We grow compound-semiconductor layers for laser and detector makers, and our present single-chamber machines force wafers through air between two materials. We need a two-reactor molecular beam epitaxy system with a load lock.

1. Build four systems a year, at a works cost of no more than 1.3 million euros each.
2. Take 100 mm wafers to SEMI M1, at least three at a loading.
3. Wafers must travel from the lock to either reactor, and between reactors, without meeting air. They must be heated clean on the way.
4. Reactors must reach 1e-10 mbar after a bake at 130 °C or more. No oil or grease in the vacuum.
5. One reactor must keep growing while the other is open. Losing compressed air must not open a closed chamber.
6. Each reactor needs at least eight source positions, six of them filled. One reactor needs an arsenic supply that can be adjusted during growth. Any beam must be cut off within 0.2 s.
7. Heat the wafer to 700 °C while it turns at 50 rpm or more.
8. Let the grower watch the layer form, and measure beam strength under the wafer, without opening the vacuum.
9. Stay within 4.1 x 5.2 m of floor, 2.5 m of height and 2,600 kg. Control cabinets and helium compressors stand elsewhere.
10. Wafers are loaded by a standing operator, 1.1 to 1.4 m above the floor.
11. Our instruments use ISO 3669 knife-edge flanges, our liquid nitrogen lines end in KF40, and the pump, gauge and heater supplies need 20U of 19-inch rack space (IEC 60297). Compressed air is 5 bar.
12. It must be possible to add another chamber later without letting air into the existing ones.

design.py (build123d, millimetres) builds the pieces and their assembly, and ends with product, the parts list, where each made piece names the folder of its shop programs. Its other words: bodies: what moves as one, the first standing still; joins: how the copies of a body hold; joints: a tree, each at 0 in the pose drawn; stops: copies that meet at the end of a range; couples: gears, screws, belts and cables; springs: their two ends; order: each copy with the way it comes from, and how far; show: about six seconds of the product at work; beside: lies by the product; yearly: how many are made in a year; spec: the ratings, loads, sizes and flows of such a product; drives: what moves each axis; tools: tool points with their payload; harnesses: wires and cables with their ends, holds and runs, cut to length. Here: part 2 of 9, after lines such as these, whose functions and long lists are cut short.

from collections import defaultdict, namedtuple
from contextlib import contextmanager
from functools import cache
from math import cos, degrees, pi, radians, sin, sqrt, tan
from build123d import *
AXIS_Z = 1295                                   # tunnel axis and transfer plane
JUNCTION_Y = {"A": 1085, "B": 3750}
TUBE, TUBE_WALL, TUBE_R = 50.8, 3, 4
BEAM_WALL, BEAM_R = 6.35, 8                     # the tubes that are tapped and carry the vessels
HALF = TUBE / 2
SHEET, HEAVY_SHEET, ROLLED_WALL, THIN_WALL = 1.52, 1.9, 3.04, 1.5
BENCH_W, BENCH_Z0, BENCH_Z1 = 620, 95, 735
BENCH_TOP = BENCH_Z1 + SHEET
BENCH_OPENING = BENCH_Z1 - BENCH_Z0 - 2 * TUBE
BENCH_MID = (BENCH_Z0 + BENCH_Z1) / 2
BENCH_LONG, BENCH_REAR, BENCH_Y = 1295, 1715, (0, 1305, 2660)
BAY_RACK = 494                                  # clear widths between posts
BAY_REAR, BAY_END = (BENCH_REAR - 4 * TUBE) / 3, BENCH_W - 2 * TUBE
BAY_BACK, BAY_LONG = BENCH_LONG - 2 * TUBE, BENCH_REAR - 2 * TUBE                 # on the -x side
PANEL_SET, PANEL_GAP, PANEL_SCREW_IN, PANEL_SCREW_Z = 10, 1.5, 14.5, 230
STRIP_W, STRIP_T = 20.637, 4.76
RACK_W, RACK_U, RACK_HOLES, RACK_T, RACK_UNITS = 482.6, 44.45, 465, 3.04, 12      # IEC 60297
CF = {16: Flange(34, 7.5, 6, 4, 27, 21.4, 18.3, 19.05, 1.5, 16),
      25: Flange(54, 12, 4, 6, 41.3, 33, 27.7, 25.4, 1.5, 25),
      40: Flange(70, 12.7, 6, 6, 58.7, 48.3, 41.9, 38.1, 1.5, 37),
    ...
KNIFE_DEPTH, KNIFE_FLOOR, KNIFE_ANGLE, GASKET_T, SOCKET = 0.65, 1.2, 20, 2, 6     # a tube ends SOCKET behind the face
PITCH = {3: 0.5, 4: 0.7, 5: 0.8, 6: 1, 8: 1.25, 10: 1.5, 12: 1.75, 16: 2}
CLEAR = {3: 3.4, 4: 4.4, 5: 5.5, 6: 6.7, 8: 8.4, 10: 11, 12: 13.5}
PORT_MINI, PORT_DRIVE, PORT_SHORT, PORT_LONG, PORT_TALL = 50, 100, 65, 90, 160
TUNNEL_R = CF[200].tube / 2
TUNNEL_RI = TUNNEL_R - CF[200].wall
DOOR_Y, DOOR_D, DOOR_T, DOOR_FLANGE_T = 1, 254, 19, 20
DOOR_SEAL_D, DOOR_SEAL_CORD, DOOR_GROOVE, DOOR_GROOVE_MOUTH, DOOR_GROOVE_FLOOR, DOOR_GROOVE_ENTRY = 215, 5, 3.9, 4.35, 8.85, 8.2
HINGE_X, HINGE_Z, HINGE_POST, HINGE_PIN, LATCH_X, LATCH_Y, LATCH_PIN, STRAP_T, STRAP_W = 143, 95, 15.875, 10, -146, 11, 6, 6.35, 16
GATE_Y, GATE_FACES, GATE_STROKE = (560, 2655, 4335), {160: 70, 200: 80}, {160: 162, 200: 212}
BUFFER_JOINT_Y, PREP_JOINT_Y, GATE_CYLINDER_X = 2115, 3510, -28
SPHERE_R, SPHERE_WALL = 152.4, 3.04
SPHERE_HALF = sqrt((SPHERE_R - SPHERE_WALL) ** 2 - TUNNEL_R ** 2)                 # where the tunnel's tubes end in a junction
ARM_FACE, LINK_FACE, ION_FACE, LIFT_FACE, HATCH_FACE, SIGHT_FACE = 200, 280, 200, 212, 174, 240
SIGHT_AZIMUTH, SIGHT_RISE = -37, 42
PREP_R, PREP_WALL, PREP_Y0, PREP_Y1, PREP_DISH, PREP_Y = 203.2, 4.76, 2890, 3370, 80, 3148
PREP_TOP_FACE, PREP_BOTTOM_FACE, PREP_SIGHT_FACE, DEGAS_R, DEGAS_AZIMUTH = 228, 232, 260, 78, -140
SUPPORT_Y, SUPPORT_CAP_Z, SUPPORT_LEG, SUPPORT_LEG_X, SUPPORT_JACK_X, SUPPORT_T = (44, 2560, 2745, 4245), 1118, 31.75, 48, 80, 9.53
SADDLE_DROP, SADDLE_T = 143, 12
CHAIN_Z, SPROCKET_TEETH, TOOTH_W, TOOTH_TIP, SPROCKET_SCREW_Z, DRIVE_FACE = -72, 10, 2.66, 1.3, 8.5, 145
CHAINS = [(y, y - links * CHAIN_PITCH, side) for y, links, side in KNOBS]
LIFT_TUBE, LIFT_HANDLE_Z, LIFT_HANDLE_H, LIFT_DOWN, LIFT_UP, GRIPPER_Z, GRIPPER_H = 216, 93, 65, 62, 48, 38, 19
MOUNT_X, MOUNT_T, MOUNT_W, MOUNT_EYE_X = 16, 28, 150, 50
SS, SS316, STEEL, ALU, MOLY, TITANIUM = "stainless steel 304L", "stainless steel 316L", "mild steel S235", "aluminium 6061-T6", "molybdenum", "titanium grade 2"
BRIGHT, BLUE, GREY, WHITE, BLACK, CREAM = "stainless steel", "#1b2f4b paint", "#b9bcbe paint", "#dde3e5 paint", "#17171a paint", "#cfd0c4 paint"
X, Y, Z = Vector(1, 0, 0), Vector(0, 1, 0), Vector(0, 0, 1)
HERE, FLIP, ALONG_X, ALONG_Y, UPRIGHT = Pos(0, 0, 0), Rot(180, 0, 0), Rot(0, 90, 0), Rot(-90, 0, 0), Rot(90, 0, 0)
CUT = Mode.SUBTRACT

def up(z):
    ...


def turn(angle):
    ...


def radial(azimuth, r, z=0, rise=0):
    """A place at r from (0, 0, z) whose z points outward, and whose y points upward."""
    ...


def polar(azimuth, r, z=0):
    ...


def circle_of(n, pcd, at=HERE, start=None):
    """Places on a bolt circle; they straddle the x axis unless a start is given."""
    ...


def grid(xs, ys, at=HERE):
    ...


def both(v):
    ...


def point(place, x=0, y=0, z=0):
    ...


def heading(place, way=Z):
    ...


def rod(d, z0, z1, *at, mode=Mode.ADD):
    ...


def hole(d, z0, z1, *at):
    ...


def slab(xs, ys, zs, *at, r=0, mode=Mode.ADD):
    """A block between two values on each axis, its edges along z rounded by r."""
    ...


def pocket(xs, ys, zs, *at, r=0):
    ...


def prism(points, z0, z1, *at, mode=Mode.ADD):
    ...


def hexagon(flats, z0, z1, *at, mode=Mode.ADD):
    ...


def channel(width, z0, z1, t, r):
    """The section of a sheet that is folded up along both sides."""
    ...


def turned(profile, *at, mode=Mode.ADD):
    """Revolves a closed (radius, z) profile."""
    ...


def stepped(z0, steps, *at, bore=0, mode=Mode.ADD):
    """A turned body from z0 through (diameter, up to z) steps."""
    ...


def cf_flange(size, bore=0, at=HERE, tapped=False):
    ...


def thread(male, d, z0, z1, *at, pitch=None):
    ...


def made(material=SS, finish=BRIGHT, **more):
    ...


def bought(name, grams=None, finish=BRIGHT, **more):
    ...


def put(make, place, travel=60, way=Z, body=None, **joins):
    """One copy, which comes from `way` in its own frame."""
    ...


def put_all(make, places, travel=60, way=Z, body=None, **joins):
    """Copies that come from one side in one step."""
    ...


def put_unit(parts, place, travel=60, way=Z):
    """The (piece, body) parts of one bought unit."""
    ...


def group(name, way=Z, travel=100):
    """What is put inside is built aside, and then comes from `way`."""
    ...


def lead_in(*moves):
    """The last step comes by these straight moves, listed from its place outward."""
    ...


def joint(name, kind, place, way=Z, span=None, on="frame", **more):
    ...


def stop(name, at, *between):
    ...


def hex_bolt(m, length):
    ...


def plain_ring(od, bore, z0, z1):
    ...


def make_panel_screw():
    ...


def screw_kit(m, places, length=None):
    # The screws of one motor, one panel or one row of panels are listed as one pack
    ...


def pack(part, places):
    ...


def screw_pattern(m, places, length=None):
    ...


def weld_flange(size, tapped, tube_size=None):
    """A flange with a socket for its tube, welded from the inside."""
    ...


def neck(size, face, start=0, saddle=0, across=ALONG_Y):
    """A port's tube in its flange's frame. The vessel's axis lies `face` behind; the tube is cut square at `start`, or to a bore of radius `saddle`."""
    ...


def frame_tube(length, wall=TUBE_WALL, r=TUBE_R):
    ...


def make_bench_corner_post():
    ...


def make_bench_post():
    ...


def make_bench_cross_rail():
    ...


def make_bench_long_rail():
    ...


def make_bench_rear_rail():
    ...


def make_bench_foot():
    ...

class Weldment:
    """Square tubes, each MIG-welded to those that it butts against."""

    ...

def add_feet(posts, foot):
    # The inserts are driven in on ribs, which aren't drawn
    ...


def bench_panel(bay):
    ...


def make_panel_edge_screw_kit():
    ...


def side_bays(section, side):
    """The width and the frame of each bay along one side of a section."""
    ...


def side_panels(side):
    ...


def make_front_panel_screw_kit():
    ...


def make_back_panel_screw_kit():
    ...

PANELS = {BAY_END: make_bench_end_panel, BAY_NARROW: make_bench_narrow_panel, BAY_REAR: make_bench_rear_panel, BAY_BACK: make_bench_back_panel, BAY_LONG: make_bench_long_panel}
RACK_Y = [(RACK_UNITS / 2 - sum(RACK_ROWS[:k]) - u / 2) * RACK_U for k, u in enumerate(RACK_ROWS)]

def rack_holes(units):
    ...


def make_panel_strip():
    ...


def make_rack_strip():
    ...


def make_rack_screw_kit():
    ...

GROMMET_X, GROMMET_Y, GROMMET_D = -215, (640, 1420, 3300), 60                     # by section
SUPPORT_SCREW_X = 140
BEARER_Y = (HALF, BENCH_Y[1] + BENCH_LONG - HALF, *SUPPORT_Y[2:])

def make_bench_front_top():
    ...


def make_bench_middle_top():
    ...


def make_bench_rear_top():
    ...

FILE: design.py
@bought("snap-in grommet 60", 20, "white plastic", material="PA6")
def make_bench_grommet():
    r = GROMMET_D / 2
    with BuildPart() as p:
        turned([(r - 2, -12), (r - 0.8, -12), (r + 0.5, -SHEET), (r, -SHEET), (r, 0), (42, 0), (42, 4), (r - 2, 4)])
    return p.part


def rack_front(units, depth=0):
    """A 19-inch front panel, with a case behind it if it has a depth."""
    half = units * RACK_U / 2 - 0.4
    slab(both(RACK_W / 2), both(half), (0, RACK_T), r=1.5)
    hole(CLEAR[6], 0, RACK_T, *grid(both(RACK_HOLES / 2), rack_holes(units)))
    if depth:
        slab(both(215), both(half - 2), (-depth, 0))


def rack_blank(units):
    with BuildPart() as p:
        rack_front(units)
    return p.part


@made("aluminium 5052-H32", "aluminium")
def make_rack_strip_panel():
    return rack_blank(1)


@made("aluminium 5052-H32", GREY)
def make_rack_blank_panel():
    return rack_blank(3)


@bought("bake-out controller, 19-inch 2U, 230 V 30 W", 4200, CREAM)
def make_bake_controller():
    with BuildPart() as p:
        rack_front(2, 260)
        pocket((-34, -32), both(RACK_U), (1, RACK_T))
        pocket((-15, 105), (8, 34), (2, RACK_T))
        slab((-190, -130), both(8), (RACK_T, 5), *grid([0], (0, 22)))                     # read-outs
        slab(both(6), both(7), (RACK_T, 5), *grid(range(-184, -135, 16), [-24]), r=1.5)   # keys
        rod(16, RACK_T, 14, *grid([-55], both(16)))
    return p.part


LAMPS, SELECTORS = grid((45, 140, 175), [8]), [*grid([-45], both(28)), Pos(92, -8, 0)]
BUTTON_DEPTH, SELECTOR_DEPTH = 40, 25


@made("aluminium 5052-H32", "#b7c0cc paint")
def make_pump_control_panel():
    with BuildPart() as p:
        rack_front(3)
        pocket((-200, -104), both(54), (0, RACK_T))
        hole(22.3, 0, RACK_T, *LAMPS)           # IEC 60947-5-1
        hole(12.3, 0, RACK_T, *SELECTORS)
    return p.part


@bought("snap-in turbo pump display unit 24 V 5 W", 450, "#d5dade plastic")
def make_turbo_display():
    with BuildPart() as p:
        slab(both(47.8), both(53.8), (-110, RACK_T))
        prism([(-48.6, 0), (-47.8, -10), (47.8, -10), (48.6, 0)], -15, 15, UPRIGHT)       # spring catches
        slab(both(53), both(62), (RACK_T, 7), r=3)
        pocket(both(36), (2, 32), (6, 7))
        rod(13, 7, 9, *grid((-36, -12, 12, 36), [-38]))
    return p.part


def lamp_button():
    with BuildPart() as p:
        rod(22, -BUTTON_DEPTH, RACK_T)
        slab(both(15), both(17), (RACK_T, 13), r=3)
    return p.part


@bought("lit push button 22, 24 V, make contact", 45, "#1f8f55 plastic", threads=thread(True, 22, -10, RACK_T, pitch=1))
def make_push_button():
    return lamp_button()


@bought("lit push button 22, 24 V, stop", 45, "#e0341f plastic", threads=thread(True, 22, -10, RACK_T, pitch=1))
def make_stop_button():
    return lamp_button()


@bought("selector switch 12, 24 V", 25, threads=thread(True, 12, -8, RACK_T, pitch=0.75))
def make_selector_switch():
    with BuildPart() as p:
        stepped(-SELECTOR_DEPTH, [(12, RACK_T), (22, 8)])
        slab(both(3), both(11), (8, 20))
    return p.part


@bought("pack of knurled ring nuts, three M22 x 1 and three M12 x 0.75", 18, "black plastic",
        threads=thread(False, 22, -7, 0, *LAMPS, pitch=1) + thread(False, 12, -4, 0, *SELECTORS, pitch=0.75))
def make_switch_ring_nut_kit():
    with BuildPart() as p:
        stepped(-7, [(29, 0)], *LAMPS, bore=22)
        stepped(-4, [(17, 0)], *SELECTORS, bore=12)
    return p.part


BUTTONS = {"start": make_push_button, "vent": make_push_button, "stop": make_stop_button}
SUPPLY_W, SUPPLY_H, SUPPLY_X, HALF_RACK_W, HALF_RACK_H = 184, 138, 112, 212, 200
HALF_RACK_SCREWS = grid(both(72), both(90))
SUPPLY_SCREWS = [Pos(x, 0, 0) * screw for x in both(SUPPLY_X) for screw in HALF_RACK_SCREWS]
PUMP_SUPPLY, GAUGE_CONTROLLER, FASCIA_Z = "ion pump and sublimation supply, half rack, 230 V 400 W", "ion gauge controller, half rack, 230 V 100 W", 5


@screw_kit(5, SUPPLY_SCREWS)
def make_half_rack_screw_kit():
    return screw_pattern(5, SUPPLY_SCREWS)


@made("steel DC01", GREY)
def make_supply_carrier_panel():
    with BuildPart() as p:
        rack_front(5)
        pocket(both(SUPPLY_W / 2 - 4), both(SUPPLY_H / 2 - 14), (0, RACK_T), *grid(both(SUPPLY_X), [0]))
        hole(5, 0, RACK_T, *SUPPLY_SCREWS)
    return p.part


def half_rack_front(depth):
    slab(both(HALF_RACK_W / 2), both(HALF_RACK_H / 2), (0, RACK_T), r=3)
    hole(CLEAR[5], 0, RACK_T, *HALF_RACK_SCREWS)
    if depth:
        slab(both(SUPPLY_W / 2 - 5), both(SUPPLY_H / 2 - 15), (-depth, 0))


@bought(PUMP_SUPPLY, 6500, "#c3c5b4 paint")
def make_pump_supply():
    with BuildPart() as p:
        half_rack_front(330)
    return p.part


@bought(PUMP_SUPPLY, 70, "#2b2a2a plastic")
def make_pump_supply_keypad():
    with BuildPart() as p:
        slab(both(SUPPLY_W / 2), both(SUPPLY_H / 2), (RACK_T, FASCIA_Z), r=3)
        pocket((-74, -14), (26, 48), (FASCIA_Z - 1.5, FASCIA_Z))                          # read-out
        rod(26, FASCIA_Z, 14, Pos(0, -4, 0))
        rod(14, FASCIA_Z, 7, *grid((-60, 0, 30, 62), [-42]), *grid((35, 65), [36]))
    return p.part


@bought(GAUGE_CONTROLLER, 3200, "#d8d8c6 paint")
def make_gauge_controller():
    with BuildPart() as p:
        half_rack_front(280)
        for ys in ((-72, -28), (14, 80)):
            slab(both(82), ys, (RACK_T, FASCIA_Z), r=2)
        rod(20, FASCIA_Z, 14, *grid(both(38), [-50]))
        slab(both(12), both(5), (FASCIA_Z, 7), *grid([-60], (28, 47, 66)))
    return p.part


@bought(GAUGE_CONTROLLER, 15, "#a3122a plastic")
def make_gauge_controller_display():
    with BuildPart() as p:
        slab((-28, 68), (32, 68), (FASCIA_Z, FASCIA_Z + 1.5))
    return p.part


@made("aluminium 5052-H32", GREY)
def make_half_rack_blank():
    with BuildPart() as p:
        half_rack_front(0)
    return p.part


@bought("degas heater supply with thermal cut-out, 19-inch 2U, 230 V 800 W", 8500, "#33343a paint")
def make_degas_supply():
    with BuildPart() as p:
        rack_front(2, 380)
        slab((-30, 85), (-4, 32), (RACK_T, 5))
        rod(14, RACK_T, 9, *grid((-195, -150), [18]), *grid([-75], (-18, 0, 18)))
    return p.part


def add_control_panel(at):
    with group("pump control", heading(at), 130):
        panel = put(make_pump_control_panel, at)
        put(make_turbo_display, at * Pos(-152, 0, 0), 130, snap=panel)
        for make, lamp in zip(BUTTONS.values(), LAMPS):
            put(make, at * lamp)
        put_all(make_selector_switch, [at * switch for switch in SELECTORS])
        put(make_switch_ring_nut_kit, at, way=-Z)


def add_rack(at, first):
    rows = [at * Pos(0, y, 0) for y in RACK_Y]
    put_all(make_rack_strip_panel, [rows[0], rows[4]], 400)
    put(make_bake_controller if first else make_degas_supply, rows[1], 400)
    add_control_panel(rows[2]) if first else put(make_rack_blank_panel, rows[2], 400)
    put(make_supply_carrier_panel, rows[3], 400)
    put(make_rack_screw_kit, at * up(RACK_T), 20)
    supply, controller = [make_pump_supply, make_pump_supply_keypad], [make_gauge_controller, make_gauge_controller_display]
    for x, parts in zip(both(SUPPLY_X), (supply, supply) if first else ([make_half_rack_blank], controller)):
        put_unit([(make, None) for make in parts], rows[3] * Pos(x, 0, RACK_T), 350)
    put(make_half_rack_screw_kit, rows[3] * up(2 * RACK_T), 20)


# The gear plate stands on the back rails of the first section, behind the two narrow panels
GEAR_Y, GEAR_W, GEAR_T, GEAR_SCREW_X = 970, 520, 3.04, SUPPORT_SCREW_X
GEAR = Pos(0, GEAR_Y, 0) * radial(0, GEAR_T - BAY_END / 2, BENCH_MID)
GEAR_SCREWS, EARTH_STUDS, PANEL_STUD = grid(both(GEAR_SCREW_X), both(BENCH_OPENING / 2 + HALF)), grid([-240], (40, 245)), Pos(60, 225, SHEET)
RAIL_Y, RAIL_W, RAIL_H, RAIL_L = 150, 35, 7.5, 480                                # IEC 60715, TH 35
GEAR_RAIL_HOLES = [Pos(HALF, 0, GEAR_Y - TUBE + y) * ALONG_X for y in both(GEAR_SCREW_X)]
RAIL_SCREWS = grid((0, *both(PANEL_SCREW_Z)), [RAIL_Y])
ISOLATOR_X, BREAKER_X, TERMINALS_X, CONTACTOR_X, CONTROL_SUPPLY_X = -210, -165, -55, 66, 160
MODULE, MODULE_H, TERMINAL_PITCH, TERMINAL_H, ENTRY_Z = 18, 85, 6.2, 60, 26
TERMINAL_GROUPS = [22 * (k - 3.5) for k in range(8)]                              # L, N and PE; the last three lie behind the contactor
TIE_SLOT, TIE_BRIDGE, CORD_TIE_Y, BOARD_TIE_Y = (6, 12), 10, -10, -150

BOARD_W, BOARD_H, BOARD_T, BOARD_LIFT, BOARD_AT = 240, 110, 1.6, 9, Pos(130, -15, 0)
BOARD_SCREWS = [*grid((-115, 0, 115), [50]), *grid((-115, -38, 38, 115), [-36])]
# Plugs: place along the edge, lower (-1) or upper edge, and the nets from pin 1 on
BOARD_PLUGS = {"J1": (18, 1, ("24V_IN", "GND")),
               "J2": (-46, 1, ("RUN", "GND")),
               "J3": (-92, -1, ("+24V", "READY", "RUN", "RUN", "STOPPED", "LOCK_SHUT", "VENT", "VENTING", "GND", "ASK_LOCK", "ASK_A", "ASK_B")),
               "J4": (-56, -1, ("TURBO_RUN", "GND")),
               "J5": (-34, -1, ("PILOT_LOCK", "GND", "RUN", "LOCK_SHUT")),
               "J6": (-8, -1, ("PERMIT_1", "PERMIT_2", "VENTING", "GND", "A_SHUT", "B_SHUT")),
               "J7": (18, -1, ("PILOT_A", "GND", "+24V", "A_SHUT")),
               "J8": (40, -1, ("+24V", "A_AWAY")),
               "J9": (62, -1, ("+24V", "LOCK_LOW", "TUNNEL_LOW")),
               "J10": (84, -1, ("PILOT_B", "GND", "+24V", "B_SHUT")),
               "J11": (106, -1, ("+24V", "B_AWAY"))}


def tie_slots(xs, ys, z0, z1):
    pocket(both(TIE_SLOT[0] / 2), both(TIE_SLOT[1] / 2), (z0, z1), *grid(xs, ys), r=2)


@made("galvanised steel DX51D", "zinc steel")
def make_gear_plate():
    cords = [ISOLATOR_X, *[TERMINALS_X + x for x in TERMINAL_GROUPS]]
    plugs = [BOARD_AT.position.X + x for x, edge, _ in BOARD_PLUGS.values() if edge < 0]
    with BuildPart() as p:
        slab(both(GEAR_W / 2), both(BENCH_OPENING / 2 + HALF + 12), (-GEAR_T, 0), r=5)
        hole(CLEAR[6], -GEAR_T, 0, *GEAR_SCREWS)
        hole(5, -GEAR_T, 0, *RAIL_SCREWS, *EARTH_STUDS)
        hole(3, -GEAR_T, 0, *[BOARD_AT * at for at in BOARD_SCREWS])
        for xs, ys in ((cords, (CORD_TIE_Y, BOARD_TIE_Y)), (plugs, [BOARD_TIE_Y])):
            tie_slots([x + dx for x in xs for dx in both(TIE_SLOT[0])], ys, -GEAR_T, 0)
    return p.part


@made(STEEL, BLUE)
def make_bench_gear_rail():
    with BuildPart() as p:
        add(frame_tube(BAY_BACK, BEAM_WALL, BEAM_R))
        hole(6, -HALF, 0, *GEAR_RAIL_HOLES)
    return p.part


@bought("STUD M5x16")
def make_earth_stud():
    return plain_ring(5, 0, 0, 16)


@bought("hexagon nut M5 with captive toothed lock washer", 1.5, threads=thread(False, 5, 0.6, 5.3))
def make_earth_nut():
    with BuildPart() as p:
        rod(10, 0, 0.6)
        hexagon(8, 0.6, 5.3)
        hole(5, 0, 5.3)
    return p.part


@bought(f"DIN rail TH 35 x 7.5, {RAIL_L} long", finish="zinc steel", material="galvanised steel DX51D")
def make_mounting_rail():
    side = [(13.5, 0), (13.5, RAIL_H - 1), (RAIL_W / 2, RAIL_H - 1), (RAIL_W / 2, RAIL_H), (12.5, RAIL_H), (12.5, 1)]
    with BuildPart() as p:
        prism(side + [(-y, z) for y, z in reversed(side)], *both(RAIL_L / 2), Pos(0, RAIL_Y, 0) * radial(0, 0))
        hole(CLEAR[5], 0, 1, *RAIL_SCREWS)
    return p.part


def rail_device(width, height, shoulder, depth, screws):
    """A case that snaps over the rail, with a row of terminal screws on each shoulder."""
    lip = RAIL_W / 2
    side = [(lip, RAIL_H), (lip, RAIL_H - 1), (lip - 0.6, RAIL_H - 1), (lip + 0.4, 3), (height / 2, 3), (height / 2, shoulder), (height / 2 - 20, shoulder), (height / 2 - 20, depth)]
    prism(side + [(-y, z) for y, z in reversed(side)], *both(width / 2), radial(0, 0))
    hole(4.5, shoulder - 6, shoulder, *grid(screws, both(height / 2 - 9)))


def two_pole_switch():
    with BuildPart() as p:
        rail_device(2 * MODULE, MODULE_H, 51, 75, both(MODULE / 2))
        slab(both(MODULE - 4), (2, 9), (75, 85), r=2)
    return p.part


@bought("two-pole isolator switch 230 V 32 A for DIN rail, lockable", 170, "#d9d9d4 plastic")
def make_mains_isolator():
    return two_pole_switch()


@bought("two-pole circuit breaker 230 V C16 A with 30 mA trip, for DIN rail", 220, "#d9d9d4 plastic")
def make_circuit_breaker():
    return two_pole_switch()


@bought("terminal block of 24 ways 4 mm2 with jumper bars, for DIN rail", 240, "#8c9094 plastic")
def make_terminal_row():
    with BuildPart() as p:
        rail_device(178, TERMINAL_H, 46, 50, [x + k * TERMINAL_PITCH for x in TERMINAL_GROUPS for k in (-1, 0, 1)])
    return p.part


@bought("two-pole contactor 230 V 25 A, coil 24 V 2 W, for DIN rail", 260, "#d9d9d4 plastic")
def make_heater_contactor():
    with BuildPart() as p:
        rail_device(3 * MODULE, MODULE_H, 51, 68, (-MODULE, 0, MODULE - 3, MODULE + 3))
    return p.part


CONTROL_SUPPLY_H = 125


@bought("power supply 230 V to 24 V 240 W, for DIN rail", 900, "aluminium")
def make_control_supply():
    with BuildPart() as p:
        rail_device(63, CONTROL_SUPPLY_H, 108, 118, [k * TERMINAL_PITCH for k in (-2.5, -1.5, 1.5, 2.5)])
        pocket(both(24), both(1.5), (116, 118), *grid([0], range(-30, 31, 10)))
    return p.part


@made("FR4", "green")
def make_interlock_board():
    with BuildPart() as p:
        slab(both(BOARD_W / 2), both(BOARD_H / 2), (0, BOARD_T))
        hole(3.2, 0, BOARD_T, *BOARD_SCREWS)
    return p.part


@bought(f"pack of {len(BOARD_SCREWS)} hexagon spacers M3 x {BOARD_LIFT}, male and female", finish="brass", material="brass C360",
        threads=thread(True, 3, 0, -5, *BOARD_SCREWS) + thread(False, 3, BOARD_LIFT, 2, *BOARD_SCREWS))
def make_board_spacer_kit():
    with BuildPart() as p:
        hexagon(5.5, 0, BOARD_LIFT, *BOARD_SCREWS)
        rod(3, -5, 0, *BOARD_SCREWS)
        hole(3, 2, BOARD_LIFT, *BOARD_SCREWS)
    return p.part


@screw_kit(3, BOARD_SCREWS)
def make_board_screw_kit():
    return screw_pattern(3, BOARD_SCREWS)


def add_earth_stud(sheet, at, t):
    put(make_earth_stud, at * up(-t), 20, -Z, press=sheet)                                # a self-clinching stud, drawn without its ribbed head
    put(make_earth_nut, at * up(2), 20)


def add_inlet_panel(at):
    with group("inlet panel", heading(at), 60):
        panel = put(make_bench_inlet_panel, at)
        add_earth_stud(panel, at * PANEL_STUD * FLIP * up(SHEET), SHEET)
        put(make_mains_inlet, at, snap=panel)
        put(make_bench_grommet, at * FORELINE_AT * up(SHEET), snap=panel)


def add_gear_plate():
    with group("gear plate"):
        plate = put(make_gear_plate, GEAR)
        for stud in EARTH_STUDS:
            add_earth_stud(plate, GEAR * stud, GEAR_T)
        rail = put(make_mounting_rail, GEAR)
        for make in (make_panel_screw, make_panel_edge_screw_kit):
            put(make, GEAR * Pos(0, RAIL_Y, 1) * turn(90), 20)
        for make, x in ((make_mains_isolator, ISOLATOR_X), (make_circuit_breaker, BREAKER_X), (make_terminal_row, TERMINALS_X),
                        (make_heater_contactor, CONTACTOR_X), (make_control_supply, CONTROL_SUPPLY_X)):
            put(make, GEAR * Pos(x, RAIL_Y, 0), 20, snap=rail)
        for make, z in ((make_board_spacer_kit, 0), (make_interlock_board, BOARD_LIFT), (make_board_screw_kit, BOARD_LIFT + BOARD_T)):
            put(make, GEAR * BOARD_AT * up(z), 20)
    lead_in([15, 0, 0], [0, 0, BENCH_Z1 - BENCH_Z0])
    put_all(make_support_screw_kit, grid([0], both(BENCH_OPENING / 2 + HALF), GEAR))
    lead_in([150, 0, 0], [0, 0, BENCH_Z1 - BENCH_Z0])


# The mains inlet and the turbo pump's foreline come through the first back panel
INLET_AT, INLET_W, INLET_H, INLET_DEPTH, FORELINE_AT = Pos(520, -175, 0), 33, 25, 24, Pos(450, 140, 0)


@made("steel DC01", GREY)
def make_bench_inlet_panel():
    with BuildPart() as p:
        add(bench_panel(BAY_BACK))
        pocket(both(INLET_W / 2), both(INLET_H / 2), (0, SHEET), INLET_AT, r=2)
        hole(GROMMET_D, 0, SHEET, FORELINE_AT)
        hole(5, -SHEET, 0, PANEL_STUD)
    return p.part


@bought("snap-in mains inlet IEC 60320 C20, 230 V 16 A", 18, "black plastic", material="PA6")
def make_mains_inlet():
    with BuildPart() as p:
        slab(both(INLET_W / 2 - 0.1), both(INLET_H / 2 - 0.1), (-INLET_DEPTH, SHEET), INLET_AT, r=2)
        prism([(-INLET_W / 2 - 0.5, 0), (0.1 - INLET_W / 2, -7), (INLET_W / 2 - 0.1, -7), (INLET_W / 2 + 0.5, 0)], -5, 5, INLET_AT * UPRIGHT)
        slab(both(19), both(15), (SHEET, 4), INLET_AT, r=3)
        pocket(both(14.5), both(10.5), (-16, 4), INLET_AT, r=3)
        slab(both(2.5), both(1), (-16, -1), *[INLET_AT * Pos(x, y, 0) for x, y in ((-6.5, -4), (6.5, -4), (0, 4))])
    return p.part


# A slotted tray on each section's floor rails; a cable is tied to the bridges of its lane
TRAY_X, TRAY_W, TRAY_H, TRAY_END, TRAY_Z, TRAY_LANES, TRAY_ROW, TRAY_ROW_PITCH = -115, 250, 25, 20, BENCH_Z0 + TUBE, 13, 90, 280
LANE_PITCH = TIE_SLOT[0] + TIE_BRIDGE
LANE_X = [(k - (TRAY_LANES - 1) / 2) * LANE_PITCH for k in range(TRAY_LANES)]


def tray_rows(length):
    return range(TRAY_ROW, length - TRAY_ROW // 2, TRAY_ROW_PITCH)


def bench_tray(length):
    with BuildPart() as p:
        prism(channel(TRAY_W, 0, TRAY_H, SHEET, 2), TRAY_END - length, -TRAY_END, UPRIGHT)
        tie_slots([LANE_X[0] + (k - 0.5) * LANE_PITCH for k in range(TRAY_LANES + 1)], tray_rows(length), 0, SHEET)
    return p.part


@made("steel DC01", BLUE)
def make_bench_tray():
    return bench_tray(BENCH_LONG)


@made("steel DC01", BLUE)
def make_bench_rear_tray():
    return bench_tray(BENCH_REAR)


BACKING_PUMP, BACKING_INLET = Pos(135, 760, TRAY_Z - TUBE_R), Pos(0, -85, 178)


@made(STEEL, BLUE)
def make_backing_pump_shelf():
    """Let in between the floor rails; its neck passes the gear plate."""
    with BuildPart() as p:
        prism([(-BAY_END / 2, 540), (BAY_END / 2, 540), (BAY_END / 2, 900), (30, 900, 10), (30, 620, 10), (-BAY_END / 2, 620)], -STRIP_T, 0)
    return p.part


@bought("diaphragm backing pump 1 m3/h, KF16, 230 V 120 W", 6500, "#c9ccd0 paint")
def make_backing_pump():
    with BuildPart() as p:
        rod(24, 0, 14, *grid(both(45), both(95)))
        slab(both(60), both(115), (14, 20), r=8)
        rod(100, -35, 125, up(68) * ALONG_Y)
        slab(both(48), (-130, -35), (20, 140), r=10)
        stepped(-38, [(20, -3), (30, 0)], BACKING_INLET, bore=6)
    return p.part


# Posts that carry the tunnel
SUPPORT_H = SUPPORT_CAP_Z - BENCH_TOP - 2 * SUPPORT_T


def support_base(half):
    with BuildPart() as p:
        slab(both(half), both(36), (0, SUPPORT_T), r=5)
        hole(CLEAR[6], 0, SUPPORT_T, *grid(both(SUPPORT_SCREW_X), [0]))
    return p.part


@made("stainless steel 304")
def make_support_short_base():
    return support_base(160)


@made("stainless steel 304")
def make_support_base():
    return support_base(270)


@made("stainless steel 304")
def make_support_leg():
    with BuildPart() as p:
        slab(both(SUPPORT_LEG / 2), both(SUPPORT_LEG / 2), (0, SUPPORT_H), r=TUBE_R)
        pocket(both(SUPPORT_LEG / 2 - TUBE_WALL), both(SUPPORT_LEG / 2 - TUBE_WALL), (0, SUPPORT_H), r=TUBE_R - TUBE_WALL)
    return p.part


@made("stainless steel 304")
def make_support_gusset():
    with BuildPart() as p:
        prism([(0, 0), (55, 0), (55, 6), (6, 85), (0, 85)], -STRIP_T / 2, STRIP_T / 2)
    return p.part


@made("stainless steel 304")
def make_support_cap():
    with BuildPart() as p:
        slab(both(SUPPORT_JACK_X + 24), both(28), (-SUPPORT_T, 0), r=5)
        hole(CLEAR[10], -SUPPORT_T, 0, *grid(both(SUPPORT_JACK_X), [0]))
    return p.part


@made("stainless steel 304")
def make_support_spacer():
    """Faced to length when the tunnel is levelled."""
    return plain_ring(22, CLEAR[10], 0, AXIS_Z - SADDLE_DROP - SUPPORT_CAP_Z)


@made(STEEL, BLUE)
def make_bench_bearer():
    """The cross rail under a tunnel post."""
    with BuildPart() as p:
        add(frame_tube(BAY_END, BEAM_WALL, BEAM_R))
        hole(6, 0, HALF, *[up(BAY_END / 2 + x) * ALONG_X for x in both(SUPPORT_SCREW_X)])
    return p.part


@screw_kit(6, grid(both(SUPPORT_SCREW_X), [0]), 18)
def make_support_screw_kit():
    return screw_pattern(6, grid(both(SUPPORT_SCREW_X), [0]), 18)


@screw_kit(6, grid(both(MOUNT_X), [0]), 35)
def make_mount_screw_kit():
    return screw_pattern(6, grid(both(MOUNT_X), [0]), 35)


SADDLE_BOLTS = grid(both(SUPPORT_JACK_X), SUPPORT_Y)


@bought(f"pack of {len(SADDLE_BOLTS)} hexagon bolts M10 x 55", material="stainless steel 304", threads=thread(True, 10, 0, -55, *SADDLE_BOLTS))
def make_saddle_bolt_kit():
    return pack(hex_bolt(10, 55), SADDLE_BOLTS)


def add_support(k):
    at = Pos(0, SUPPORT_Y[k], BENCH_TOP)
    with group(f"tunnel post {k + 1}", Z, 40):
        base = put(make_support_base if k else make_support_short_base, Pos(0, BEARER_Y[k], BENCH_TOP))
        legs = put_all(make_support_leg, grid(both(SUPPORT_LEG_X), [0], at * up(SUPPORT_T)), weld=base)
        for leg, angle in zip(legs, (180, 0)):
            put(make_support_gusset, at * turn(angle) * Pos(SUPPORT_LEG_X + SUPPORT_LEG / 2, 0, SUPPORT_T) * UPRIGHT, weld=[base, leg])
        put(make_support_cap, Pos(0, SUPPORT_Y[k], SUPPORT_CAP_Z), weld=legs)
    put(make_support_screw_kit, Pos(0, BEARER_Y[k], BENCH_TOP + SUPPORT_T), 25)
    put_all(make_support_spacer, grid(both(SUPPORT_JACK_X), [SUPPORT_Y[k]], up(SUPPORT_CAP_Z)), 20)


def add_bench():
    """Three welded sections with let-in panels; the first two each have a rack bay toward +x."""
    sections = ((BENCH_LONG, make_bench_long_rail, make_bench_front_top), (BENCH_LONG, make_bench_long_rail, make_bench_middle_top),
                (BENCH_REAR, make_bench_rear_rail, make_bench_rear_top))
    post_x, levels = BENCH_W / 2 - HALF, (BENCH_Z0 + HALF, BENCH_Z1 - HALF)
    for k, (y0, (length, rail, top)) in enumerate(zip(BENCH_Y, sections)):
        ends, frame, bays, corners, sills, floor_rails = (y0 + HALF, y0 + length - HALF), Weldment(), [], [], [], []
        with group(f"bench section {k + 1}", X, 700):
            for side in both(1):
                x, out = side * post_x, X * side
                if side > 0:
                    for y, z in sorted({(y, z) for y in ends for z in levels} | {(y, levels[1]) for y in BEARER_Y if y0 < y < y0 + length}):
                        cross = frame.tube(make_bench_bearer if y in BEARER_Y and z == levels[1] else make_bench_cross_rail, (-BAY_END / 2, y, z), X, Z)
                        floor_rails += [cross] * (z == levels[0])
                legs = [frame.tube(make_bench_corner_post, (x, ends[0], BENCH_Z0), Z, out)]
                make, tapped_side = (make_bench_gear_rail, X) if (k, side) == (0, -1) else (rail, out)
                rails = [frame.tube(make, (x, y0 + TUBE, z), Y, tapped_side) for z in levels]
                sills.append(rails[0])
                corners += [*legs, frame.tube(make_bench_corner_post, (x, ends[1], BENCH_Z0), Z, out)]
                for width, at in side_bays(k, side):
                    y = at.position.Y + width / 2 + HALF
                    if y < ends[1] - 1:
                        frame.tube(make_bench_post, (x, y, BENCH_Z0 + TUBE), Z, out)
                    bays.append((width, at))
            gables = [(BAY_END, Pos(0, y0 + length / 2, 0) * radial(90 if k else -90, length / 2 - PANEL_SET, BENCH_MID))] * (k != 1)
            for width, at in bays + gables:
                for edge in (at, at * up(-STRIP_T) * Rot(0, 180, 0)):
                    inside = point(edge, width / 2 + 1, 0, -1)
                    post = next(n for n, box in frame.members if all(lo < v < hi for v, (lo, hi) in zip(inside, box)))
                    put(make_rack_strip if width == BAY_RACK else make_panel_strip, edge * Pos(width / 2 - PANEL_SCREW_IN, 0, 0), 30, -X, weld=post)
            if k == 0:
                shelf = put(make_backing_pump_shelf, up(TRAY_Z - TUBE_R), way=-Z, weld=sills)
                add_gear_plate()
                put(make_backing_pump, BACKING_PUMP, 500, rests=shelf)
            put(make_bench_rear_tray if k == 2 else make_bench_tray, Pos(TRAY_X, y0, TRAY_Z), 30, weld=floor_rails)
            sheet = put(top, Pos(0, y0, BENCH_Z1), glue=frame.rails_under(BENCH_Z1))       # bonded with transfer tape
            add_feet(corners, make_bench_foot)
            for width, at in bays:
                if width == BAY_RACK:
                    add_rack(at, k == 0)
            for width, at in gables:
                put(PANELS[width], at, 30)
                put_all(make_panel_edge_screw_kit, grid(both(width / 2 - PANEL_SCREW_IN), [0], at * up(SHEET)), 20)
            put(make_bench_grommet, Pos(GROMMET_X, GROMMET_Y[k], BENCH_TOP), snap=sheet)
    for side, screws in ((-1, make_back_panel_screw_kit), (1, make_front_panel_screw_kit)):
        for k, (width, at) in enumerate(side_panels(side)):
            add_inlet_panel(at) if (side, k) == (-1, 0) else put(PANELS[width], at, 30)
        put(screws, HERE, 20, X * side)
    for k in range(len(SUPPORT_Y)):
        add_support(k)


# ---------------------------------------------------------------- tunnel vessels
def on_axis(y):
    return Pos(0, y, AXIS_Z)


def facing(y, side):
    """A flange's face across the tunnel, looking along +y or -y."""
    return on_axis(y) * radial(90 * side, 0)


def junction(key):
    """A junction's centre; its x points along the transfer arm, away from the reactor."""
    return on_axis(JUNCTION_Y[key]) * turn(0 if key == "A" else 180)


GATE_HALF = GATE_FACES[200] / 2
SECTIONS = ((DOOR_Y, GATE_Y[0] - GATE_HALF), (GATE_Y[0] + GATE_HALF, BUFFER_JOINT_Y), (BUFFER_JOINT_Y, GATE_Y[1] - GATE_HALF),
            (GATE_Y[1] + GATE_HALF, PREP_JOINT_Y), (PREP_JOINT_Y, GATE_Y[2] - GATE_HALF))
MINI_FACE, SHORT_FACE, LOCK_NECK_FACE = TUNNEL_RI - 1 + PORT_MINI, TUNNEL_RI - 3 + PORT_SHORT, TUNNEL_RI - 7 + PORT_SHORT
KNOB_FACES = [on_axis(y) * radial(90 - 90 * side, DRIVE_FACE, CHAIN_Z) for y, _, side in CHAINS]
# name: flange, face
PORTS = {"vent": (16, on_axis(127) * up(MINI_FACE)),
         "relief": (16, on_axis(232) * radial(0, MINI_FACE)),
         "lock spare": (40, on_axis(98) * radial(0, SHORT_FACE)),
         "lock gauge": (63, on_axis(247) * up(LOCK_NECK_FACE)),
         "lock pump": (63, on_axis(170) * Rot(0, -90, 0) * up(LOCK_NECK_FACE)),
         "buffer spare": (40, on_axis(745) * radial(0, SHORT_FACE)),
         "buffer gauge": (40, on_axis(1270) * radial(0, SHORT_FACE, rise=48)),
         "end gauge": (40, on_axis(4110) * up(SHORT_FACE)),
         "prep top": (200, on_axis(PREP_Y) * up(PREP_TOP_FACE)),
         "prep bottom": (100, on_axis(PREP_Y) * FLIP * up(PREP_BOTTOM_FACE)),
         "prep sight": (63, on_axis(3040) * Rot(0, 102, 0) * up(PREP_SIGHT_FACE)),
         "prep gauge": (40, on_axis(3080) * radial(0, PREP_R - PREP_WALL - 2 + PORT_SHORT, rise=20)),
         "prep window": (40, on_axis(3210) * radial(0, PREP_R - PREP_WALL - 2 + PORT_SHORT, rise=42) * turn(30))}
JUNCTION_PORTS = {"arm": (160, radial(0, ARM_FACE)), "link": (160, radial(180, LINK_FACE)), "pump": (160, FLIP * up(ION_FACE))}
SIGHT_PORT, SIDE_SIGHT_PORT = radial(SIGHT_AZIMUTH, SIGHT_FACE, rise=SIGHT_RISE), radial(-140, LIFT_FACE - 3, rise=52)


def pierce(ports, origin=HERE, depth=130):
    """Bores the wall for each (flange, face)."""
    for size, face in ports:
        hole(CF[size].tube, -depth, 0, origin.inverse() * face)


def tunnel_tube(y0, y1, ports=(), knobs=()):
    with BuildPart() as p:
        stepped(0, [(2 * TUNNEL_R, y1 - y0)], ALONG_Y, bore=2 * TUNNEL_RI)
        pierce([PORTS[name] for name in ports] + [(25, KNOB_FACES[k]) for k in knobs], on_axis(y0))
    return p.part


TUBE_Y = {"lock": (DOOR_Y + SOCKET, SECTIONS[0][1] - SOCKET),
          "entry": (SECTIONS[1][0] + SOCKET, JUNCTION_Y["A"] - SPHERE_HALF), "buffer": (JUNCTION_Y["A"] + SPHERE_HALF, BUFFER_JOINT_Y - SOCKET),
          "middle": (BUFFER_JOINT_Y + SOCKET, SECTIONS[2][1] - SOCKET),
          "prep front": [SECTIONS[3][0] + SOCKET], "prep rear": (PREP_Y1 + PREP_DISH - PREP_WALL, PREP_JOINT_Y - SOCKET),
          "far entry": (PREP_JOINT_Y + SOCKET, JUNCTION_Y["B"] - SPHERE_HALF), "end": (JUNCTION_Y["B"] + SPHERE_HALF, SECTIONS[4][1] - SOCKET)}


@made()
def make_lock_tube():
    return tunnel_tube(*TUBE_Y["lock"], ("vent", "relief", "lock spare", "lock gauge", "lock pump"), [0])


@made()
def make_entry_tube():
    return tunnel_tube(*TUBE_Y["entry"], ["buffer spare"], [1])


@made()
def make_buffer_tube():
    return tunnel_tube(*TUBE_Y["buffer"], ["buffer gauge"], [2])


@made()
def make_middle_tube():
    return tunnel_tube(*TUBE_Y["middle"], knobs=[3])


@made()
def make_prep_rear_tube():
    return tunnel_tube(*TUBE_Y["prep rear"])


@made()
def make_far_entry_tube():
    """Leads into the far junction; a second is set through the prep chamber's front end."""
    return tunnel_tube(*TUBE_Y["far entry"])


@made()
def make_end_tube():
    return tunnel_tube(*TUBE_Y["end"], ["end gauge"], [5])


def junction_half(ports):
    """The half toward -y; two are butt-welded, and the ports are then bored through the seam."""
    with BuildPart() as p:
        with BuildSketch():
            Circle(SPHERE_R)
            Circle(SPHERE_R - SPHERE_WALL, mode=CUT)
            Rectangle(SPHERE_R, SPHERE_R, align=(Align.MIN, Align.MAX), mode=Mode.INTERSECT)
        revolve(axis=Axis.Y)
        hole(2 * TUNNEL_R, -SPHERE_R, 0, ALONG_Y)
        pierce(ports, depth=170)
    return p.part


HALF_PORTS = {"front": [*JUNCTION_PORTS.values(), (40, up(LIFT_FACE)), (100, SIGHT_PORT), (63, SIDE_SIGHT_PORT)],
              "rear": [*JUNCTION_PORTS.values(), (40, up(LIFT_FACE))], "far": [*JUNCTION_PORTS.values(), (160, up(HATCH_FACE))]}


@made()
def make_junction_front_half():
    return junction_half(HALF_PORTS["front"])


@made()
def make_junction_rear_half():
    return junction_half(HALF_PORTS["rear"])


@made()
def make_far_junction_half():
    return junction_half(HALF_PORTS["far"])


def sphere_neck(size, face):
    return neck(size, face, int(sqrt((SPHERE_R - SPHERE_WALL) ** 2 - (CF[size].tube / 2) ** 2)))


@made()
def make_junction_neck():
    return sphere_neck(160, ARM_FACE)


@made()
def make_link_neck():
    return sphere_neck(160, LINK_FACE)


@made()
def make_hatch_neck():
    return sphere_neck(160, HATCH_FACE)


@made()
def make_sight_neck():
    return sphere_neck(100, SIGHT_FACE)


@made()
def make_hatch_flange():
    with BuildPart() as p:
        cf_flange(160, CF[40].tube, FLIP)
    return p.part


@made()
def make_prep_shell():
    with BuildPart() as p:
        stepped(0, [(2 * PREP_R, PREP_Y1 - PREP_Y0)], ALONG_Y, bore=2 * (PREP_R - PREP_WALL))
        pierce(PREP_PORTS, on_axis(PREP_Y0))
    return p.part


PREP_KNOB_OUT = 130                             # the wider chamber's knob stands further out
PREP_KNOB_FACE = KNOB_FACES[4] * up(PREP_KNOB_OUT)
PREP_PORTS = [port for name, port in PORTS.items() if name.startswith("prep")] + [(25, PREP_KNOB_FACE)]


PREP_KNUCKLE, PREP_CROWN = 45, 28
PREP_DISH_INSIDE = [(TUNNEL_R, PREP_DISH - 4.9), (PREP_R - PREP_WALL, PREP_DISH - PREP_CROWN - 3.6, PREP_KNUCKLE - PREP_WALL), (PREP_R - PREP_WALL, 0)]


@made()
def make_prep_dished_end():
    with BuildPart() as p:
        turned([(PREP_R, 0), (PREP_R, PREP_DISH - PREP_CROWN, PREP_KNUCKLE), (TUNNEL_R, PREP_DISH), *PREP_DISH_INSIDE])
    return p.part


@made()
def make_prep_top_neck():
    return neck(200, PREP_TOP_FACE, saddle=PREP_R - PREP_WALL)


@made()
def make_prep_bottom_neck():
    return neck(100, PREP_BOTTOM_FACE, saddle=PREP_R - PREP_WALL)


@made()
def make_prep_joint_tapped_flange():
    return weld_flange(250, True, 200)


@made()
def make_prep_joint_flange():
    return weld_flange(250, False, 200)


@made()
def make_prep_lid():
    with BuildPart() as p:
        cf_flange(200, at=FLIP)
        hole(CF[40].tube, 0, CF[200].t, HERE, polar(DEGAS_AZIMUTH, DEGAS_R))
    return p.part


PREP_LIFT_FACE = PREP_TOP_FACE + 2 + PORT_TALL
DEGAS_Z = GRIPPER_Z + GRIPPER_H + LIFT_UP + 16  # the heater's underside over the axis


# A wafer heater is a meander of tantalum foil, 3.2 ohms when hot, on a diffuser under a molybdenum can
REFLECTOR_D, REFLECTOR_BORE, REFLECTOR_H, REFLECTOR_ROOF, HEATER_EYE, FOIL_Z, FOIL_T, DIFFUSER_T = 128, 112, 20, 3, 26, 4, 0.3, 1
MEANDER_R, MEANDER_PITCH, MEANDER_W, MEANDER_RINGS, LEAD_D, LEAD_Y, TAB_W = 18, 3.2, 1.8, 12, 2, 3, 3
DIFFUSER_SCREWS, DEGAS_STEM, DEGAS_EAR_Z = circle_of(3, 120), 12, 12
DEGAS_SET_SCREW = Pos(DEGAS_R, 0, (DEGAS_EAR_Z + REFLECTOR_H) / 2) * ALONG_X


def heater_leads(foil, top, at=HERE):
    """Two leads that end on the heater's tabs, and a thermocouple."""
    rod(LEAD_D, foil + FOIL_T, top, *grid([0], both(LEAD_Y), at))
    rod(1.6, foil + 3, top, at * Pos(-3.5, 0, 0))


@bought("CF40 feedthrough with support stem, two 20 A leads and a type C thermocouple", 1400)
def make_degas_feedthrough():
    heater = DEGAS_Z - PREP_LIFT_FACE
    with BuildPart() as p:
        cf_flange(40, at=FLIP)
        stepped(CF[40].t, [(22, 90), (30, 125), (20, 180), (44, 190), (10, 212)])
        rod(DEGAS_STEM, heater + DEGAS_EAR_Z, KNIFE_FLOOR)
        heater_leads(heater + FOIL_Z, heater + DEGAS_EAR_Z, turn(DEGAS_AZIMUTH))
    return p.part


def reflector_can():
    rod(REFLECTOR_D, FOIL_Z, REFLECTOR_H)
    hole(REFLECTOR_BORE, FOIL_Z, REFLECTOR_H - REFLECTOR_ROOF)
    hole(3, FOIL_Z, REFLECTOR_H, *DIFFUSER_SCREWS)


@made(MOLY)
def make_degas_reflector():
    """The lift's rod passes through it, and it hangs by an ear on the feedthrough's stem."""
    with BuildPart() as p:
        reflector_can()
        with BuildSketch(Plane.XY.offset(DEGAS_EAR_Z)) as ear:
            Circle(REFLECTOR_D / 2)
            SlotCenterPoint((DEGAS_R / 2, 0), (DEGAS_R, 0), 24)
            fillet(ear.vertices().filter_by(lambda v: abs(v.Y) > 1 and v.X < DEGAS_R - 1), 8)
            Circle(REFLECTOR_D / 2 - 1, mode=CUT)
        extrude(amount=REFLECTOR_H - DEGAS_EAR_Z)
        hole(HEATER_EYE, 0, REFLECTOR_H)
        hole(DEGAS_STEM + 0.03, 0, REFLECTOR_H, Pos(DEGAS_R, 0, 0))
        hole(4, 0, 12, DEGAS_SET_SCREW)
        pocket((0, DEGAS_R), both(8), (0, FOIL_Z + 3))
    return p.part

def meander(tab_end):
    """Two mirrored halves of linked half rings. The tabs run from the nearest ring to x = tab_end, and the farthest ring joins the halves."""
    radii = [MEANDER_R + k * MEANDER_PITCH for k in range(MEANDER_RINGS)]
    first, *_, last = sorted(radii, key=lambda r: abs(r - tab_end))
    gap = 2 * LEAD_Y - TAB_W
    with BuildPart() as p:
        with BuildSketch(Plane.XY.offset(FOIL_Z)):
            for r in reversed(radii):
                Circle(r + MEANDER_W / 2)
                Circle(r - MEANDER_W / 2, mode=CUT)
            with Locations(*[((r + MEANDER_PITCH / 2) * (1 if k % 2 else -1), 0) for k, r in enumerate(radii[:-1])]):
                Rectangle(MEANDER_PITCH, gap + 2 * TAB_W)
            with Locations(((first + tab_end) / 2, 0)):
                Rectangle(abs(first - tab_end), gap + 2 * TAB_W)
            with Locations(*[(last + x, 0) for x in both(DEGAS_R + MEANDER_PITCH / 2)]):
                Rectangle(2 * DEGAS_R, gap, mode=CUT)
        extrude(amount=FOIL_T)
    return p.part


@made("tantalum")
def make_degas_heater():
    return meander(DEGAS_R + LEAD_D)


@made("tantalum")
def make_stage_heater():
    return meander(-LEAD_D)


@made("ceramic PBN", "white ceramic")
def make_heater_diffuser():
    with BuildPart() as p:
        stepped(FOIL_Z - DIFFUSER_T, [(REFLECTOR_D, FOIL_Z)], bore=HEATER_EYE)
        hole(4, 0, FOIL_Z, *DIFFUSER_SCREWS)
    return p.part


@bought("pack of 3 molybdenum button head screws M3 x 6", material=MOLY, threads=thread(True, 3, 0, -6, *DIFFUSER_SCREWS))
def make_diffuser_screw_kit():
    return screw_pattern(3, DIFFUSER_SCREWS)


def add_heater(make, at, leads, body=None):
    put(make, at, 20, -Z, body, weld=leads)                                               # spot-welded
    put(make_heater_diffuser, at, 20, -Z, body)
    put(make_diffuser_screw_kit, at * up(FOIL_Z - DIFFUSER_T) * FLIP, 20, body=body)


@made()
def make_tunnel_saddle():
    """Welded under the tube; its web stands between two flange bolts."""
    half, web, top = SUPPORT_JACK_X + 20, 6, SADDLE_T - SADDLE_DROP
    side = [(half, -SADDLE_DROP), (half, top, 2), (web, top, 6.5), (web, 2 - TUNNEL_R)]
    with BuildPart() as p:
        prism(side + [(-x, *rest) for x, *rest in reversed(side)], -19, 19, UPRIGHT)
        hole(2 * TUNNEL_R, -20, 20, ALONG_Y)
        hole(10, -SADDLE_DROP, top, *grid(both(SUPPORT_JACK_X), [0]))
    return p.part


# ---------------------------------------------------------------- load lock door
DOOR = facing(DOOR_Y, -1)                       # x to the right, y up, z out of the lock
HINGE_OUT = DOOR_T + STRAP_T - 10               # the hinge pin's place along z


@made()
def make_door_flange():
    """A dovetail groove keeps the ring when the door is open; the cutter's entry also lets the ring be picked out."""
    r, mouth, floor = (DOOR_SEAL_D + DOOR_SEAL_CORD) / 2, DOOR_GROOVE_MOUTH, DOOR_GROOVE_FLOOR
    with BuildPart() as p:
        stepped(-DOOR_FLANGE_T, [(DOOR_D, 0)], bore=2 * TUNNEL_RI)
        hole(2 * TUNNEL_R, -DOOR_FLANGE_T, -SOCKET)
        turned([(r - mouth / 2, 0), (r - floor / 2, -DOOR_GROOVE), (r + floor / 2, -DOOR_GROOVE), (r + mouth / 2, 0)], mode=CUT)
        hole(DOOR_GROOVE_ENTRY, -DOOR_GROOVE, 0, Pos(0, r, 0))
    return p.part


@bought("ORING 215x5", finish="black rubber", material="rubber FKM")
def make_door_seal():
    with BuildPart() as p:
        Torus((DOOR_SEAL_D + DOOR_SEAL_CORD) / 2, DOOR_SEAL_CORD / 2)
    return p.part


STRAP_SCREW_X, HINGE_AXIS = (35, 62), Pos(HINGE_X, 0, HINGE_OUT) * ALONG_Y
STRAP_SCREWS, LUG_SCREWS = grid(STRAP_SCREW_X, both(HINGE_Z)), grid([-112], both(11))


@made()
def make_door():
    with BuildPart() as p:
        rod(DOOR_D, 0, DOOR_T)
        chamfer(p.edges().filter_by(GeomType.CIRCLE).sort_by(Axis.Z)[-1], 1.5)
        hole(5, DOOR_T - 10, DOOR_T, *STRAP_SCREWS, *LUG_SCREWS)
    return p.part


@screw_kit(5, STRAP_SCREWS + LUG_SCREWS, 12)
def make_door_screw_kit():
    return screw_pattern(5, STRAP_SCREWS + LUG_SCREWS, 12)


@made(ALU, "aluminium")
def make_door_strap():
    eye, top = 10, DOOR_T + STRAP_T
    with BuildPart() as p:
        prism([(22, DOOR_T), (HINGE_X - eye, DOOR_T, 3.5), (HINGE_X - eye, top - 2 * eye, 9), (HINGE_X + eye, top - 2 * eye, 9), (HINGE_X + eye, top, 9), (22, top, 2)],
              *both(STRAP_W / 2), UPRIGHT)
        hole(HINGE_PIN, *both(STRAP_W / 2), HINGE_AXIS)
        hole(CLEAR[5], DOOR_T, top, *grid(STRAP_SCREW_X, [0]))
    return p.part


@made()
def make_hinge_block():
    eye, rim = 12, DOOR_D / 2
    with BuildPart() as p:
        prism([(rim, -DOOR_FLANGE_T), (HINGE_X + eye, -DOOR_FLANGE_T, 11), (HINGE_X + eye, HINGE_OUT + eye, 11), (HINGE_X - eye, HINGE_OUT + eye, 11), (HINGE_X - eye, 1, 7), (rim, -3)],
              -12.5, 12.5, UPRIGHT)
        hole(16, -12.5, 12.5, HINGE_AXIS)
    return p.part


@made()
def make_hinge_post():
    """The straps turn on its two ends, and lie against its shoulders."""
    shoulder, end = HINGE_Z - STRAP_W / 2 - 0.1, HINGE_Z + STRAP_W / 2 + 3
    with BuildPart() as p:
        stepped(-end, [(HINGE_PIN - 0.1, -shoulder), (HINGE_POST, shoulder), (HINGE_PIN - 0.1, end)])
    return p.part


@made()
def make_door_lug():
    with BuildPart() as p:
        slab((LATCH_X - 9, -102), both(20), (DOOR_T, DOOR_T + STRAP_T), r=4)
        pocket((LATCH_X - 20, LATCH_X + 4.5), both(4.5), (DOOR_T, DOOR_T + STRAP_T), r=4)
        hole(CLEAR[5], DOOR_T, DOOR_T + STRAP_T, *LUG_SCREWS)
    return p.part


@made()
def make_latch_block():
    with BuildPart() as p:
        slab((LATCH_X - 11, -120), both(15), (-DOOR_FLANGE_T, -2))
        hole(DOOR_D, -DOOR_FLANGE_T, 0)
        pocket((LATCH_X - 20, LATCH_X + 12), both(4.1), (-DOOR_FLANGE_T, 0), r=3.5)
        hole(LATCH_PIN - 0.02, -15, 15, Pos(LATCH_X, 0, -LATCH_Y) * ALONG_Y)
    return p.part


@bought("ISO2338 6x30")
def make_latch_pin():
    return plain_ring(LATCH_PIN, 0, 0, 30)


@bought("swing bolt DIN 444 M8 x 50, A2", 26, threads=thread(True, 8, 30, 50))
def make_swing_bolt():
    with BuildPart() as p:
        rod(16, -4, 4, ALONG_Y)
        stepped(5, [(7.6, 30), (8, 50)])
        hole(LATCH_PIN + 0.1, -4, 4, ALONG_Y)
    return p.part


@bought("star knob M8, 50 across, with long boss", 60, "black plastic", threads=thread(False, 8, 0, 40))
def make_latch_knob():
    with BuildPart() as p:
        turned([(0, 0), (11, 0), (11, 26), (26, 32), (26, 50, 6), (0, 50)])
        hole(16, 24, 50, *circle_of(6, 60))
        hole(8, 0, 40)
    return p.part


def add_door(flange, latch_block):
    put(make_door_seal, DOOR * up(DOOR_SEAL_CORD / 2 - DOOR_GROOVE), 20, snap=flange)
    door = put(make_door, DOOR, 80, body="door")
    for side in both(1):
        put(make_door_strap, DOOR * Pos(0, side * HINGE_Z, 0), 50, Y * side, "door")
    lug = put(make_door_lug, DOOR, body="door")
    put(make_door_screw_kit, DOOR * up(DOOR_T + STRAP_T), 20, body="door")
    hinge, pivot = DOOR * HINGE_AXIS, DOOR * Pos(LATCH_X, 0, -LATCH_Y)
    put(make_swing_bolt, pivot, 40, -X, "latch")
    put(make_latch_pin, pivot * ALONG_Y * up(-15), 35, press=latch_block)
    seat = DOOR * Pos(LATCH_X, 0, DOOR_T + STRAP_T)
    knob = put(make_latch_knob, seat, 45, body="latch knob")
    joint("latch", "hinge", pivot, -Y, [0, 188], after={"latch knob": 1440}, holds_by=[knob, lug])
    joint("latch knob", "screw", seat, Z, [0, 4320], "latch", pitch=PITCH[8], comes_out=True)
    joint("door", "hinge", hinge, Z, [0, 217.5], after={"latch knob": 1440, "latch": 90}, holds_by="hand")
    stop("door", 0, door, flange)


# ---------------------------------------------------------------- track, chains and trolley
SHAFT_D, TRACK_STOP_PIN, IDLER_RELIEF, IDLER_BEARING = 6, 5, 8, 15
